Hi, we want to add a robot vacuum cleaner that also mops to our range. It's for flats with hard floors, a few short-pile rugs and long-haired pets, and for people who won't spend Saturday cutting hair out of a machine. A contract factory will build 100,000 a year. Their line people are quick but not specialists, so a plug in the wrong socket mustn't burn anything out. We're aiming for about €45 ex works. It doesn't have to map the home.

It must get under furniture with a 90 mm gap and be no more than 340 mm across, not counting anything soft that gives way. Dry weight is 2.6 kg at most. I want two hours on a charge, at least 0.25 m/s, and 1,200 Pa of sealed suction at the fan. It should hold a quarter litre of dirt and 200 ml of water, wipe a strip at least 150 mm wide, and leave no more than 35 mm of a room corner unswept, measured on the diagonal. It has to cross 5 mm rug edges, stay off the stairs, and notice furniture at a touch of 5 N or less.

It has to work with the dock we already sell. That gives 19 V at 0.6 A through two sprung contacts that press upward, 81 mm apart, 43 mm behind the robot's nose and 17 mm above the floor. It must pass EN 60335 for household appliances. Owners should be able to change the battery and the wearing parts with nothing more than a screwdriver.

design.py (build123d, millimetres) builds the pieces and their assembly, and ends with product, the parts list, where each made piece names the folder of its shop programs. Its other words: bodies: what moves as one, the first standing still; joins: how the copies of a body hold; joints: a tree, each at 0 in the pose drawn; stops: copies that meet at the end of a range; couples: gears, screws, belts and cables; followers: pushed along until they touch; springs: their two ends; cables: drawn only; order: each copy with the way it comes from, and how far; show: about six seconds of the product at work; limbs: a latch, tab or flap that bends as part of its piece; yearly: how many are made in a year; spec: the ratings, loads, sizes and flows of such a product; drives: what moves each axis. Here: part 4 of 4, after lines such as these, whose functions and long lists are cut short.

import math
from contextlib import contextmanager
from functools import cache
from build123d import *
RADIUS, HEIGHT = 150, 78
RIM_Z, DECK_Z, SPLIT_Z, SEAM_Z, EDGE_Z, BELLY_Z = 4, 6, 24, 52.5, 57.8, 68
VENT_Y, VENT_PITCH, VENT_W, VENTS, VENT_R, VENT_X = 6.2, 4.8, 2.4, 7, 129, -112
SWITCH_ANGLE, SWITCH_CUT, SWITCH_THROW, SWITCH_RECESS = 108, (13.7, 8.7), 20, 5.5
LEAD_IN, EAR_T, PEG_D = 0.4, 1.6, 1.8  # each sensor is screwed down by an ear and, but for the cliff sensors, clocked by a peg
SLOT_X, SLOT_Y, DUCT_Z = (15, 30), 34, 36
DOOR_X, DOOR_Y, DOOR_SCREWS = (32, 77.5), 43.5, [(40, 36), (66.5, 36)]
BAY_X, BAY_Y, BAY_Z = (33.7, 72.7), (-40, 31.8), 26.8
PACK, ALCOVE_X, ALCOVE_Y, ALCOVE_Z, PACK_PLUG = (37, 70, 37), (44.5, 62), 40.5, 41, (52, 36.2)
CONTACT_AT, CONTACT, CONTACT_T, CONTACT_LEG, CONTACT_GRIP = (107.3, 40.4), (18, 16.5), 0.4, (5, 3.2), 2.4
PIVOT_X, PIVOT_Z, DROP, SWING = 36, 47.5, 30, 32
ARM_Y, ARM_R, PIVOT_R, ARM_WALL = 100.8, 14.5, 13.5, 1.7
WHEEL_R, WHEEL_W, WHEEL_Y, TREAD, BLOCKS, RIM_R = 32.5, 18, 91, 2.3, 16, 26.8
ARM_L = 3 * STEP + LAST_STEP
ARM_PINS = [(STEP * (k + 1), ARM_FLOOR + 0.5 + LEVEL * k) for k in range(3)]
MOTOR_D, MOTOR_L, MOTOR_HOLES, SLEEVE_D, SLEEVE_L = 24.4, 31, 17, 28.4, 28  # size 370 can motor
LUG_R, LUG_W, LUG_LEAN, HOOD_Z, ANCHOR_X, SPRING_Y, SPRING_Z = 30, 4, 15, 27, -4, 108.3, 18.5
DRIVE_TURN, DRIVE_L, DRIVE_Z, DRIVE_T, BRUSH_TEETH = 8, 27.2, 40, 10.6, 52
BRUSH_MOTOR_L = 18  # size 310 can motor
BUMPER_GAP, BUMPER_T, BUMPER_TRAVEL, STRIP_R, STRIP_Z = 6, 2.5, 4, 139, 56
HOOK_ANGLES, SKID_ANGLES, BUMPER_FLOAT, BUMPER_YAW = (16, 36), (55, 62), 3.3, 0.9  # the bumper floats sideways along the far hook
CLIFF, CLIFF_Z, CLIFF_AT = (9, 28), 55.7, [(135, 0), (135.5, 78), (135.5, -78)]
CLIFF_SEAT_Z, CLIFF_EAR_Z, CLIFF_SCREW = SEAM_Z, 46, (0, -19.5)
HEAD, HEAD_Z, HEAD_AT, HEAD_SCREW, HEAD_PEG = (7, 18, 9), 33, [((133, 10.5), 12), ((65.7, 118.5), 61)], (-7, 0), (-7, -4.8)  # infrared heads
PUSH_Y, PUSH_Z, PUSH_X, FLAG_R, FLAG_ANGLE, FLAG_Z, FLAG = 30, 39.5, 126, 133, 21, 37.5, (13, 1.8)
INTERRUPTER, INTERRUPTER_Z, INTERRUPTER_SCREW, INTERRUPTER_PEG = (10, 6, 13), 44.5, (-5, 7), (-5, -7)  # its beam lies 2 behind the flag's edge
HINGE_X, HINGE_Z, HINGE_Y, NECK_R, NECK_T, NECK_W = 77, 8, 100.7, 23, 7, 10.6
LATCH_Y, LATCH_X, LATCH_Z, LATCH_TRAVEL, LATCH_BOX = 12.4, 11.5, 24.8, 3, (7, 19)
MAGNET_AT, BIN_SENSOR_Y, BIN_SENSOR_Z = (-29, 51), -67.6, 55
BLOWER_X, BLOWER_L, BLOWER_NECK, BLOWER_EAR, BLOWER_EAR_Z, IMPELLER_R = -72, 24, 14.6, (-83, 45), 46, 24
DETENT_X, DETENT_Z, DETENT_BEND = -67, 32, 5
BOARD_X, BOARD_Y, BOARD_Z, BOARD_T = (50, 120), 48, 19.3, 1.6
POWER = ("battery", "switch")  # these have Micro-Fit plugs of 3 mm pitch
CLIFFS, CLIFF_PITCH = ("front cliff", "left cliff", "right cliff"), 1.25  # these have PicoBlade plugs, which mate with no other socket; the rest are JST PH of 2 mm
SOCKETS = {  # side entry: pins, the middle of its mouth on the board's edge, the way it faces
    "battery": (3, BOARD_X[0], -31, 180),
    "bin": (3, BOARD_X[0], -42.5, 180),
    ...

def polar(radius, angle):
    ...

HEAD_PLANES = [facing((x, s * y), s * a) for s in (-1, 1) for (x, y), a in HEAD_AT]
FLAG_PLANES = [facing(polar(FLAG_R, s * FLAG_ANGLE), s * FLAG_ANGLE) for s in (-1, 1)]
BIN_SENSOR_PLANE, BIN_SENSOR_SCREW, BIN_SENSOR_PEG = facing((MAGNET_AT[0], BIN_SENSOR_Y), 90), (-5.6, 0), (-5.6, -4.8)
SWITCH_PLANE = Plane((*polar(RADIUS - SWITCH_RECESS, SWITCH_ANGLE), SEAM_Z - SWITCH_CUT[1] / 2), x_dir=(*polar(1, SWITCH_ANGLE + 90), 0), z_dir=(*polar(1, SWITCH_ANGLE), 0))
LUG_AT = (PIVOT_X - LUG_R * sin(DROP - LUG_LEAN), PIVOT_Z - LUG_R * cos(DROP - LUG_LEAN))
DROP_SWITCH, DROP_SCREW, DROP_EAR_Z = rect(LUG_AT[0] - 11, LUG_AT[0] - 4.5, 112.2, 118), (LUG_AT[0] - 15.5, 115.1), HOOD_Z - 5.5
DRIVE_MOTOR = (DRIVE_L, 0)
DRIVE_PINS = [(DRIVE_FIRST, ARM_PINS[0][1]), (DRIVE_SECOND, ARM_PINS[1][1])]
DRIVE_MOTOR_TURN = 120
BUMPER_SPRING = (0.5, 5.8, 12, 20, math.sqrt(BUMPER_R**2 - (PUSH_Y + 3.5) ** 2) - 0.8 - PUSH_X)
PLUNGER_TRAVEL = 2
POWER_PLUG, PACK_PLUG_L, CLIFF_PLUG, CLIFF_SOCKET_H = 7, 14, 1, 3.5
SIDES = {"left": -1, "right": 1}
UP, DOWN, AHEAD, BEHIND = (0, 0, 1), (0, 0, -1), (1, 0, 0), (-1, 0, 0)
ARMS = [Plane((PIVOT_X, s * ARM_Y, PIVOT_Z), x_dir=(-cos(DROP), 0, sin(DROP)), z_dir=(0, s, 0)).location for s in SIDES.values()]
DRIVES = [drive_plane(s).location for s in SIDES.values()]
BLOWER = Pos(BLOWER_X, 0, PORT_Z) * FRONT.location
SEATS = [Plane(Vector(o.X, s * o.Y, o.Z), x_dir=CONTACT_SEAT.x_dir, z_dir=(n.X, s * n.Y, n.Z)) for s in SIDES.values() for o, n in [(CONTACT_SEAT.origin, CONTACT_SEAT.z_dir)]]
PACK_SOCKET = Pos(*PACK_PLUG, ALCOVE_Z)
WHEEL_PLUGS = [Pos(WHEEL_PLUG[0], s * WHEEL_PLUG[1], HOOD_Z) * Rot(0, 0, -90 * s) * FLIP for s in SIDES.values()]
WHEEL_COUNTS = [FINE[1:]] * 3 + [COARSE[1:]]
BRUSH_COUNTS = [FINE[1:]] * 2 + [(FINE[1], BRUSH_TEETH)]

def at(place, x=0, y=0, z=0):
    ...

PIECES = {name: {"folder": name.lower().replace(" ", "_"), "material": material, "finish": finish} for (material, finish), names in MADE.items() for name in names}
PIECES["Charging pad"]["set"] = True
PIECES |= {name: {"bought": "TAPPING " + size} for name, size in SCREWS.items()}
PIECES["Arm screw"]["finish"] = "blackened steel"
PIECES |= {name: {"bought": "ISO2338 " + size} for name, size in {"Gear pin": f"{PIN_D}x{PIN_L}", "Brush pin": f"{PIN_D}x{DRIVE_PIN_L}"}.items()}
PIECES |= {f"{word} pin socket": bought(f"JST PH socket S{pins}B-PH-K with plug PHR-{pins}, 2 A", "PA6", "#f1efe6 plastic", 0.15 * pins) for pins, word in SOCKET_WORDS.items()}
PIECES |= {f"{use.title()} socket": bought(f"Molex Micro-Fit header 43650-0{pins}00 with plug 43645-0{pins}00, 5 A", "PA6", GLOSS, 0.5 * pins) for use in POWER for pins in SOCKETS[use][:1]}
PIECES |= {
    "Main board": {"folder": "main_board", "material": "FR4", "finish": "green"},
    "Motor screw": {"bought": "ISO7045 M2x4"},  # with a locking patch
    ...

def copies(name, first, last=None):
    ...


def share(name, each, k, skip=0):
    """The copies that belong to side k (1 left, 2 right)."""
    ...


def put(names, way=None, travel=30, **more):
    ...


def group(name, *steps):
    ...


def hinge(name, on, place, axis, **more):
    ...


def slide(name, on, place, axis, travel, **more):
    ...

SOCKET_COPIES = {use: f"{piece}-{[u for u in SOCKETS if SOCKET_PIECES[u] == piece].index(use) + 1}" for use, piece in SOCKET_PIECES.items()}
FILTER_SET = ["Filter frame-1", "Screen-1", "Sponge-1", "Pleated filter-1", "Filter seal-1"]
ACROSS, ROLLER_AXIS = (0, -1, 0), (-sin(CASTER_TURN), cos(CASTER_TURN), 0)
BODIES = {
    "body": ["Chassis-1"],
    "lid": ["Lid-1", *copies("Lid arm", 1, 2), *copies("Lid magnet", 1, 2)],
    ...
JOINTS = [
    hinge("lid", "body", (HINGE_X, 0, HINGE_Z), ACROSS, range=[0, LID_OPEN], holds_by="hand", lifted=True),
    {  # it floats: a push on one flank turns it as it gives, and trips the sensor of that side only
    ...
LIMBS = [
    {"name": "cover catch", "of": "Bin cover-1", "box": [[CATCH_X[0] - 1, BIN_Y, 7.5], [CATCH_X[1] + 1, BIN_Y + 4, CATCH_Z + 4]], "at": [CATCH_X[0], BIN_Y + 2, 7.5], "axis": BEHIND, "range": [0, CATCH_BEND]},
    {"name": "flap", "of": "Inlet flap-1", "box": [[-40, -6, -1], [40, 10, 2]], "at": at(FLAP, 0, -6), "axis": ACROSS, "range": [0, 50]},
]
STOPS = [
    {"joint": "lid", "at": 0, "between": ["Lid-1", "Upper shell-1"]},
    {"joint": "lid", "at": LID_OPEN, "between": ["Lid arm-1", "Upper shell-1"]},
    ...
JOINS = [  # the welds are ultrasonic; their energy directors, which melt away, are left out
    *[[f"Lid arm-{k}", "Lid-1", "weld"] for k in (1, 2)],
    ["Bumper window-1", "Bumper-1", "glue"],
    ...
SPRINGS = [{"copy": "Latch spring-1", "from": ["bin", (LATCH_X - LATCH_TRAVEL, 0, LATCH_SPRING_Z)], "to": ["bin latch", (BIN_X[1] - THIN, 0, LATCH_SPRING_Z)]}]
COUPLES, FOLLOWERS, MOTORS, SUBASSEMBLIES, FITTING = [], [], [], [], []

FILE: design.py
for k, (name, s) in enumerate(SIDES.items(), 1):
    arm, drive, out, inward = ARMS[k - 1], DRIVES[k - 1], (0, s, 0), (0, -s, 0)
    case, cover, hood, plate, frame = (f"{name.title()} {piece}-1" for piece in ("gear case", "gear cover", "wheel hood", "wheel plate", "pivot frame"))
    one = lambda piece, skip=0: f"{piece}-{k + skip}"
    pins, bushes, gears = share("Gear pin", 3, k), share("Bush", 2, k), [*share("Cluster gear", 2, k), one("Final cluster gear")]
    brush_pins, brush_gears, tufts = share("Brush pin", 2, k), share("Cluster gear", 2, k, 4), share("Tuft", 3, k)
    BODIES |= {
        f"{name} arm": [case, cover, *pins, *bushes, *share("Arm screw", 4, k), *share("Motor screw", 2, k), one("Wheel motor"), one("Encoder board")],
        f"{name} wheel": [one("Tyre"), one("Wheel hub"), one("Axle"), one("Axle gear")],
        f"{name} wheel rotor": [one("Wheel rotor"), one("Motor pinion"), one("Encoder magnet")],
        **{f"{name} wheel gear {n}": [gear] for n, gear in enumerate(gears, 1)},
        f"{name} brush": [one("Brush hub"), one("Brush core"), one("Brush shaft"), *tufts],
        f"{name} brush rotor": [one("Brush rotor"), one("Motor pinion", 2)],
        **{f"{name} brush gear {n}": [gear] for n, gear in enumerate(brush_gears, 1)},
        f"{name} plunger": [one("Switch plunger")],
    }
    sweep = (0, 0, -s)
    JOINTS += [
        hinge(f"{name} arm", "body", at(arm), ACROSS, range=[0, SWING]),
        hinge(f"{name} wheel", f"{name} arm", at(arm, ARM_L, 0, WHEEL_Y - ARM_Y), ACROSS),
        hinge(f"{name} wheel rotor", f"{name} arm", at(arm), ACROSS),
        *[hinge(f"{name} wheel gear {n}", f"{name} arm", at(arm, x, 0, z), ACROSS) for n, (x, z) in enumerate(ARM_PINS, 1)],
        hinge(f"{name} brush", "body", at(drive, z=DRIVE_T), sweep),
        hinge(f"{name} brush rotor", "body", at(drive, *DRIVE_MOTOR), sweep),
        *[hinge(f"{name} brush gear {n}", "body", at(drive, *place, z), sweep) for n, (place, z) in enumerate(DRIVE_PINS, 1)],
        slide(f"{name} plunger", "body", (LUG_AT[0] - 3, s * 114.5, LUG_AT[1]), AHEAD, PLUNGER_TRAVEL),
    ]
    for use, counts, train in (("wheel", WHEEL_COUNTS, [one("Motor pinion"), *gears, one("Axle gear")]), ("brush", BRUSH_COUNTS, [one("Motor pinion", 2), *brush_gears, one("Brush shaft")])):
        shafts = [f"{name} {use} rotor", *(f"{name} {use} gear {n}" for n in range(1, len(counts))), f"{name} {use}"]
        COUPLES += [{"follows": shafts[n], "drive": shafts[n + 1], "ratio": -counts[n][1] / counts[n][0], "between": train[n:n + 2]} for n in reversed(range(len(counts)))]
    MOTORS += [  # 63.2 to 1 on 2.5 mN m, and 36.9 to 1 on 1 mN m
        {"joint": f"{name} wheel", "by": [one("Wheel motor"), one("Wheel rotor")], "rated": 0.11, "peak": 0.4, "speed": 510},
        {"joint": f"{name} brush", "by": [one("Brush motor"), one("Brush rotor")], "rated": 0.028, "peak": 0.1, "speed": 890},
    ]
    FOLLOWERS.append({"joint": f"{name} plunger", "between": [one("Switch plunger"), cover], "toward": 1})
    LIMBS.append({"name": f"{name} detent", "of": "Upper shell-1", "box": [[DETENT_X - 4, s * 106 - 4, DETENT_Z + 1], [DETENT_X + 4, s * 106 + 4, 53]], "at": [DETENT_X, s * 106.5, DETENT_Z + 1], "axis": (-s, 0, 0), "range": [0, DETENT_BEND]})
    STOPS += [{"joint": f"{name} arm", "at": angle, "between": [case, stop]} for angle, stop in ((0, frame), (SWING, hood))]
    SPRINGS += [
        {"copy": one("Wheel spring"), "from": ["body", (ANCHOR_X - 2.2, s * SPRING_Y, SPRING_Z)], "to": [f"{name} arm", (LUG_AT[0] + 2.2, s * SPRING_Y, SPRING_Z)]},
        {"copy": one("Bumper spring"), "from": ["body", (PUSH_X, s * PUSH_Y, PUSH_Z)], "to": ["bumper", (PUSH_X + BUMPER_SPRING[4], s * PUSH_Y, PUSH_Z)]},
    ]
    JOINS += [
        *[[pin, case, "press"] for pin in pins], [bushes[0], case, "press"], [bushes[1], cover, "press"],
        [one("Encoder board"), one("Wheel motor"), "solder"], [one("Encoder magnet"), one("Wheel rotor"), "press"], [one("Motor pinion"), one("Wheel rotor"), "press"],
        [one("Wheel hub"), one("Axle"), "press"], [one("Tyre"), one("Wheel hub"), "press"], [one("Wheel plug"), frame, "snap"],
        *[[pin, one(piece), "press"] for pin in brush_pins for piece in ("Brush case", "Brush cover")], [one("Motor pinion", 2), one("Brush rotor"), "press"],
        [one("Brush core"), one("Brush shaft"), "snap"], *[[one("Brush hub"), insert, "overmould"] for insert in (one("Brush core"), *tufts)],
        [one("Charging pad"), "Chassis-1", "stake"],  # the pad's legs are folded over
        [one("Wick"), "Tank base-1", "press"], *[[tape, "Pad carrier-1", "glue"] for tape in share("Hook tape", 3, k)], *[[tape, "Mop pad-1", "sew"] for tape in share("Loop tape", 3, k)],
    ]
    SUBASSEMBLIES += [
        group(f"{name} wheel motor", put([one("Wheel motor"), one("Wheel rotor")]), put(one("Encoder board"), inward), put(one("Encoder magnet"), inward)),
        group(f"{name} gear cover", put(cover), put(bushes[1], inward)),
        group(f"{name} wheel", put(one("Wheel hub")), put(one("Tyre"), out)),
        group(
            f"{name} wheel module", put(case), put(bushes[0], inward), put(pins, out), put(f"@{name} wheel motor", inward, 60), put(share("Motor screw", 2, k), out), put(one("Motor pinion"), out),
            *[put(gear, out) for gear in gears], put(one("Axle gear"), out), put(one("Axle"), out, 40), put(f"@{name} gear cover", out), put(share("Arm screw", 4, k), out), put(f"@{name} wheel", inward, 60),
            put(plate, UP, 40), put(frame, DOWN, 40), put(share("Frame screw", 3, k), DOWN), put([one("Drop switch"), one("Switch plunger")], DOWN), put(one("Switch screw"), DOWN),
            put(one("Wheel spring"), DOWN), put(one("Wheel plug"), DOWN),
        ),
        group(
            f"{name} brush drive", put(one("Brush case")), put(brush_pins, UP), put([one("Brush motor"), one("Brush rotor")], DOWN), put(share("Motor screw", 2, k, 4), UP), put(one("Motor pinion", 2), UP),
            *[put(gear, UP) for gear in brush_gears], put(one("Brush shaft"), UP), put(one("Brush cover"), UP), put(share("Lug screw", 2, k), DOWN),
        ),
        group(f"{name} brush", put([one("Brush core"), *tufts]), put(one("Brush hub"), in_place="poured")),  # the hub is injected round core and tufts
    ]
    FITTING += [
        put(one("Charging pad"), tuple(SEATS[k - 1].z_dir)), put(f"@{name} brush drive", DOWN, 50), put(share("Gearbox screw", 3, k), DOWN),
        put(hood, DOWN, 50), put(share("Hood screw", 3, k), DOWN), put(f"@{name} wheel module", UP, 70), put(share("Plate screw", 3, k), UP),
    ]
ORDER = [
    *SUBASSEMBLIES,

    group("roller", put("Roller half-1"), put("Roller half-2", ROLLER_AXIS), put("Roller pin-1", ROLLER_AXIS, 40)),
    group("caster", put("Caster swivel-1"), put("Caster stem-1", UP, 40), put("@roller", UP)),
    group("blower", put(["Blower-1", "Impeller-1"]), put("Blower seal-1", AHEAD)),
    group("board", put("Main board-1"), put(list(SOCKET_COPIES.values()), DOWN)),
    group("lid", put("Lid-1"), put(copies("Lid arm", 1, 2), UP), put(copies("Lid magnet", 1, 2), UP)),
    group("filter", put("Filter frame-1"), *[put(name, BEHIND) for name in FILTER_SET[1:]]),
    group("latch", put("Latch box-1"), put("Latch spring-1", AHEAD), put("Bin latch-1", AHEAD)),
    group("bin cover", put("Bin cover-1"), put("Cover gasket-1", UP)),
    group("bin", put("Bin-1"), put("Inlet flap-1", path=[(-4, 0, 0), (0, 0, -60)]), put("@latch", path=[(-7, 0, 0), (0, 0, -30)]), put("Bin magnet-1", ACROSS), put("@filter", DOWN, 60), put("@bin cover", DOWN), put("Cover pin-1", AHEAD, 40)),
    group("top", put("@bin"), put("Upper shell-1", UP, 60, aside={"Bin latch-1": (-LATCH_TRAVEL, 0, 0)}), put("@lid", DOWN, 50, turn={"at": (HINGE_X, 0, HINGE_Z), "axis": ACROSS, "angle": 30}), put("Start key-1", DOWN), put("Front panel-1", DOWN), put(copies("Panel screw", 1, 4), UP, 50), put(copies("Deck magnet", 1, 2), UP, 50), put(["Main switch-1", "Switch rocker-1"], UP)),
    group("bumper", put("Bumper-1"), put("Bumper window-1", AHEAD, 150), put("Bumper buffer-1", AHEAD, 150)),
    group("battery door", put("Battery door-1"), put("Battery pad-1", DOWN)),
    group("pad", put("Mop pad-1"), put("Pad binding-1", in_place="wound"), put(copies("Loop tape", 1, 6), DOWN)),  # the binding is folded round the edge as it is sewn
    group(
        "tank", put("Tank base-1"), put("Tank top-1", DOWN), put("Filler plug-1", DOWN), put(copies("Wick", 1, 2), UP), put("Pad carrier-1", UP),
        put(copies("Carrier screw", 1, 4), UP), put(copies("Hook tape", 1, 6), UP), put("@pad", UP),
    ),
    put("Chassis-1"), put("@caster", UP, 40), put("Pack socket-1", UP, 40),
    put("Scraper-1", UP), put("Scraper holder-1", UP), put(copies("Holder screw", 1, 5), UP), put("Duct gasket-1", path=[(-4, 0, 0), (0, 0, -50)]),
    *FITTING, put(copies("Cliff window", 1, 3), DOWN), put(copies("Cliff sensor", 1, 3), DOWN), put([*copies("Bumper sensor", 1, 2), "Bin sensor-1"], DOWN, 40),
    put(copies("Sensor screw", 5, 10), DOWN, 40), put(copies("Infrared head", 1, 4), DOWN), put(copies("Sensor screw", 1, 4), DOWN),
    put("@blower", DOWN, 60), put(copies("Blower screw", 1, 2), DOWN, 40), put("@board", DOWN), put(copies("Board screw", 1, 4), DOWN),
    put("Exhaust foam-1", DOWN, 60), put("@top", DOWN, 60), put(copies("Shell screw", 1, 10), UP, 60),
    put(copies("Bumper spring", 1, 2), AHEAD), put("@bumper", AHEAD, 160), put("Bumper strip-1", UP), put(copies("Strip screw", 1, 6), UP),
    put("Battery-1", UP, 50),
    put("@battery door", turn={"at": (0, -DOOR_Y, BELLY_Z), "axis": AHEAD, "angle": 25}, path=[(0, *polar(4, 25)), (0, 0, 30)]),
    put(copies("Door screw", 1, 2), UP), put("@tank", BEHIND, 140), put("@left brush", UP), put("@right brush", UP),
]


def wires(d, colours, way, points, plug, body="body", row=(0, 1, 0), pin=0, reach=2, pitch=2):
    """Wires side by side. They leave their first point along way, spaced by row, pass the others and end in a plug."""
    points = [Vector(p) for p in (*points, at(plug, reach, pin))]
    ways = [Vector(way), *((b - a).normalized() + (c - b).normalized() for a, b, c in zip(points, points[1:], points[2:])), -Plane(plug).x_dir]
    ways, rows, across = [w.normalized() for w in ways], [Vector(row)], Plane(plug).y_dir * pitch
    for w in ways[1:-1]:
        rows.append((rows[-1] - w * rows[-1].dot(w)).normalized() * d)
    rows.append(across * math.copysign(1, across.dot(rows[-1])))
    rounded, colours = lambda v: [round(c, 2) for c in v], colours.split()
    return [
        {"d": d, "finish": f"{colour} plastic", "through": [["body" if k else body, rounded(p + r * (n - (len(colours) - 1) / 2)), rounded(w)] for k, (p, w, r) in enumerate(zip(points, ways, rows))]}
        for n, colour in enumerate(colours)
    ]


def lead(d, colours, way, points, socket, body="body", **more):
    """Wires to a socket of the main board. The dabs of glue that relieve their soldered ends are left out."""
    _, x, y, angle = SOCKETS[socket]
    reach, pitch, height = (POWER_PLUG, 3, 2.4) if socket in POWER else (CLIFF_PLUG, CLIFF_PITCH, CLIFF_SOCKET_H / 2) if socket in CLIFFS else (2, 2, 2.4)
    return wires(d, colours, way, points, Pos(x, y, BOARD_Z - BOARD_T - height) * Rot(0, 0, angle), body, reach=reach, pitch=pitch, **more)


# Rails
#   19 V, 0.6 A: dock > charging pads > two wires > charger U5 with Q3 and L2, which needs no controller and so wakes a flat pack (trickle, 0.55 A, 16.8 V, stop; thermistor) > F1 > battery.
#   14.4 V, 1.4 A running, 3 A with all motors stalled: battery with protection > 5 A plug behind the battery door > three wires, one for the thermistor > 5 A plug > fuse F1 (3 A) > 5 A plug and two wires to the main switch > board.
#   3.3 V, 0.5 A: converter U2 (2 A) > controller with radio U1, encoders and sensors; Q4 pulses the infrared emitters, so that daylight is subtracted.
# Loads and inputs
#   Wheel motors, 0.15 A, limited to 0.5 A, which is 0.4 N m at the wheel: H-bridges U3 and U4 (3.6 A), which also brake them; one flat lead of six wires each, with Hall encoder and drop switch, through the module's plug.
#   Brush motors, 0.08 A, 0.35 A stalled: Q1 and Q2 (5 A) with flywheel diodes and shunts, by which U1 sees a stall and stops them; two wires each.
#   Blower, 0.85 A, 1.2 A at the start, with its own driver: four wires, with speed input and tachometer.
#   Infrared heads, for walls and the dock: five wires each. Cliff, bumper and bin sensors: three wires each; the cliff sensors, whose supply is pulsed, have plugs of their own kind. They go to inputs of U1, the slow ones through multiplexer U6.
#   The start key on the board stops the drives, and the main switch cuts their supply.
SENSOR, HEAD_LEAD, PACK_LEAD, FLAT_LEAD = (0.9, "red white black"), (0.9, "red orange white yellow black"), (1.3, "red yellow black"), (1, "black " * 6)
CABLES = [
    *wires(*PACK_LEAD, (0, 1, 0), [(59.2, sum(BAY_Y) / 2 + PACK[1] / 2, 46), (59.3, 36, 51), (59, 36.8, 58.5), (55.4, 36.6, 62)], PACK_SOCKET * Rot(0, -90, 0) * Rot(90, 0, 0), row=(1.4, 0, 0), reach=PACK_PLUG_L, pitch=3),
    *lead(*PACK_LEAD, DOWN, [at(PACK_SOCKET, z=-7), (PACK_PLUG[0] - 0.5, 36.8, 27.5), (45, 30, 22), (42.5, 10, 21.5), (38, -14, 21.5), (33, -25, 17.5)], "battery", row=(3, 0, 0)),
    *lead(1.1, "red black blue yellow", (0, 1, 0), [at(BLOWER, IMPELLER_R + 3, -6, -20), (-88, 36, 31.5), (-68, 44, 32), (-58.4, 55, 29), (-51, 71, 24), (-38, 75, 19), (-18, 75.1, 17), (3, 75.1, 16), (22, 69, 15.5), (30, 54, 15.5), (37, 44, 15.3)], "blower", row=(0, 0, 1.1)),
    *lead(1.5, "red red", DOWN, [at(SWITCH_PLANE.location, z=-13), (-36, 126, 28), (-18, 126, 18), (8, 124, 12), (28, 106, 11), (31, 75, 11), (30, 48, 11), (32, 35, 13)], "switch", row=SWITCH_PLANE.x_dir * 7),
    *lead(*SENSOR, DOWN, [at(BIN_SENSOR_PLANE.location, -1.25, 0, BIN_SENSOR_Z - 8), (-28, -72, 34), (-19, -74.5, 24.6), (-6, -75.4, 22.8), (3, -75.6, 22.6), (12, -75, 21), (24, -66, 17), (33, -49, 15.5)], "bin", row=AHEAD),
    *lead(*SENSOR, DOWN, [(CLIFF_AT[0][0], 8, CLIFF_EAR_Z - EAR_T), (135.5, 14, 38.5), (134.5, 23, 33), (133, 24, 21), (129, 24, 16.2)], "front cliff"),
]
for k, (name, s) in enumerate(SIDES.items()):
    flip = lambda points: [(x, s * y, z) for x, y, z in points]
    terminals = sorted(at(DRIVES[k] * Pos(*DRIVE_MOTOR) * Rot(0, 0, DRIVE_MOTOR_TURN - 90), 0, y, -BRUSH_MOTOR_L - 1) for y in (-8.5, 8.5))
    nose, flank = (Plane(plane.location * Pos(0, 0, HEAD_Z - HEAD[2])) for plane in HEAD_PLANES[2 * k:2 * k + 2])
    plug, encoder_y = WHEEL_PLUGS[k] * Pos(0, 0, 2.4), ARM_Y - MOTOR_L - 2.2
    switch_face = Pos(DROP_SWITCH[0][0] + 3.2, s * DROP_SWITCH[0][1], HOOD_Z - 12.3) * Rot(0, 0, -90 * s)
    CABLES += [
        *wires(*FLAT_LEAD, (0, -s, 0), flip([(PIVOT_X, encoder_y, PIVOT_Z - 9), (36.5, 60.5, 31.5), (37, 67, 24.8)]), plug, f"{name} arm", row=AHEAD),
        *wires(0.8, "yellow yellow", (0, -s, 0), flip([(PIVOT_X - 7, encoder_y, PIVOT_Z - 6), (26, 63, 35), (22, 68, 26), (20.5, 84, 19.5), (20.4, 101, 14.3)]), switch_face, f"{name} arm", row=AHEAD, reach=0),
        # the loop in this lead lets the module come out far enough to be unplugged
        *lead(*FLAT_LEAD, (0, s, 0), [at(plug, -7.6), *flip([(37, 96, 20.5), (36, 91, 15.8), (33, 80, 15.8), (40, 70, 16), (58, 67, 16), (66, 59, 15.4)])], f"{name} wheel", row=(2, 0, 0)),
        *lead(1.2, "red", DOWN, terminals[:1], f"{name} brush", pin=s),
        *lead(1.2, "black", DOWN, terminals[1:], f"{name} brush", pin=-s),
        *lead(*SENSOR, DOWN, flip([(*polar(*CLIFF_AT[1]), CLIFF_EAR_Z - EAR_T), (29, 131.5, 30), (33, 125, 15.5), (36, 110, 12), (37, 94, 12), (50, 78, 12.3), (76, 74, 13), (87, 62, 14.5)]), f"{name} cliff"),
        *lead(*HEAD_LEAD, DOWN, [flank.origin, *flip([(63, 119.5, 16), (52, 119, 12.3), (42, 110, 12), (42, 95, 12), (53, 83, 12.3), (78, 79, 13), (96, 70, 14.5), (99.5, 58, 15.3)])], f"{name} side", row=flank.y_dir),
        *lead(*HEAD_LEAD, DOWN, [nose.origin, *flip([(130.5, 10.8, 17.7)])], f"{name} nose", row=nose.y_dir),
        *lead(*SENSOR, DOWN, [at(FLAG_PLANES[k].location, -5, 0, INTERRUPTER_Z - INTERRUPTER[2]), *flip([(124, 46, 25), (131, 42, 19.5), (129, 38.3, 15.6)])], f"{name} bumper"),
        *lead(1.2, ("black", "red")[k], DOWN, [at(SEATS[k].location, 0, -s * (CONTACT[1] / 2 - 2), -CONTACT_GRIP - CONTACT_T), *flip([(109, 33, 38), (114, 22, 27), (119, 7, 23.2), (127, 1.2, 22.8), (131.5, 1, 19)])], "dock", pin=s),
    ]


def cleaning(left, right, brush, **more):
    return {"left wheel": left, "right wheel": right, "left brush": brush, "right brush": brush, "impeller": 4 * brush, "roller": 1.3 * (left + right), **more}


product = {
    "name": "Robot vacuum cleaner with mop",
    "yearly": 100000,
    "pieces": PIECES,
    "bodies": BODIES,
    "joins": JOINS,
    "joints": JOINTS,
    "limbs": LIMBS,
    "stops": STOPS,
    "couples": COUPLES,
    "followers": FOLLOWERS,
    "springs": SPRINGS,
    "drives": [*MOTORS, {"joint": "impeller", "by": ["Blower-1", "Impeller-1"], "rated": 0.005, "peak": 0.01, "speed": 108000}],
    "cables": CABLES,
    "order": ORDER,
    "show": [
        {"move": {"rocker": SWITCH_THROW, "left arm": SWING, "right arm": SWING}, "seconds": 0.8},
        {"move": cleaning(540, 540, 900), "seconds": 1.6, "steady": True},
        {"move": cleaning(600, 600, 1050) | {"bumper.slide": BUMPER_TRAVEL / 2, "bumper.turn": BUMPER_YAW}, "seconds": 0.3, "steady": True},
        {"move": cleaning(480, 480, 1350, caster=180) | {"bumper.slide": 0, "bumper.turn": 0}, "seconds": 0.6, "steady": True},
        {"move": cleaning(660, 300, 1800, caster=270), "seconds": 0.9, "steady": True},
        {"move": cleaning(1080, 720, 2520, caster=360), "seconds": 1.2, "steady": True},
        {"move": {"left arm": 0, "right arm": 0}, "seconds": 0.6},
    ],
    "spec": {
        "size": [2 * RADIUS, 2 * RADIUS, None],
        "grams": 2330,
        "volts": 14.4,
        "watts": 18,
        "run_hours": 2,
        "flows": [{"of": "air", "in": [sum(SLOT_X) / 2, 0, BELLY_Z - 3], "out": [VENT_X - 8, VENT_Y, BELLY_Z - 2], "open": {"flap": 50}}],
    },
}
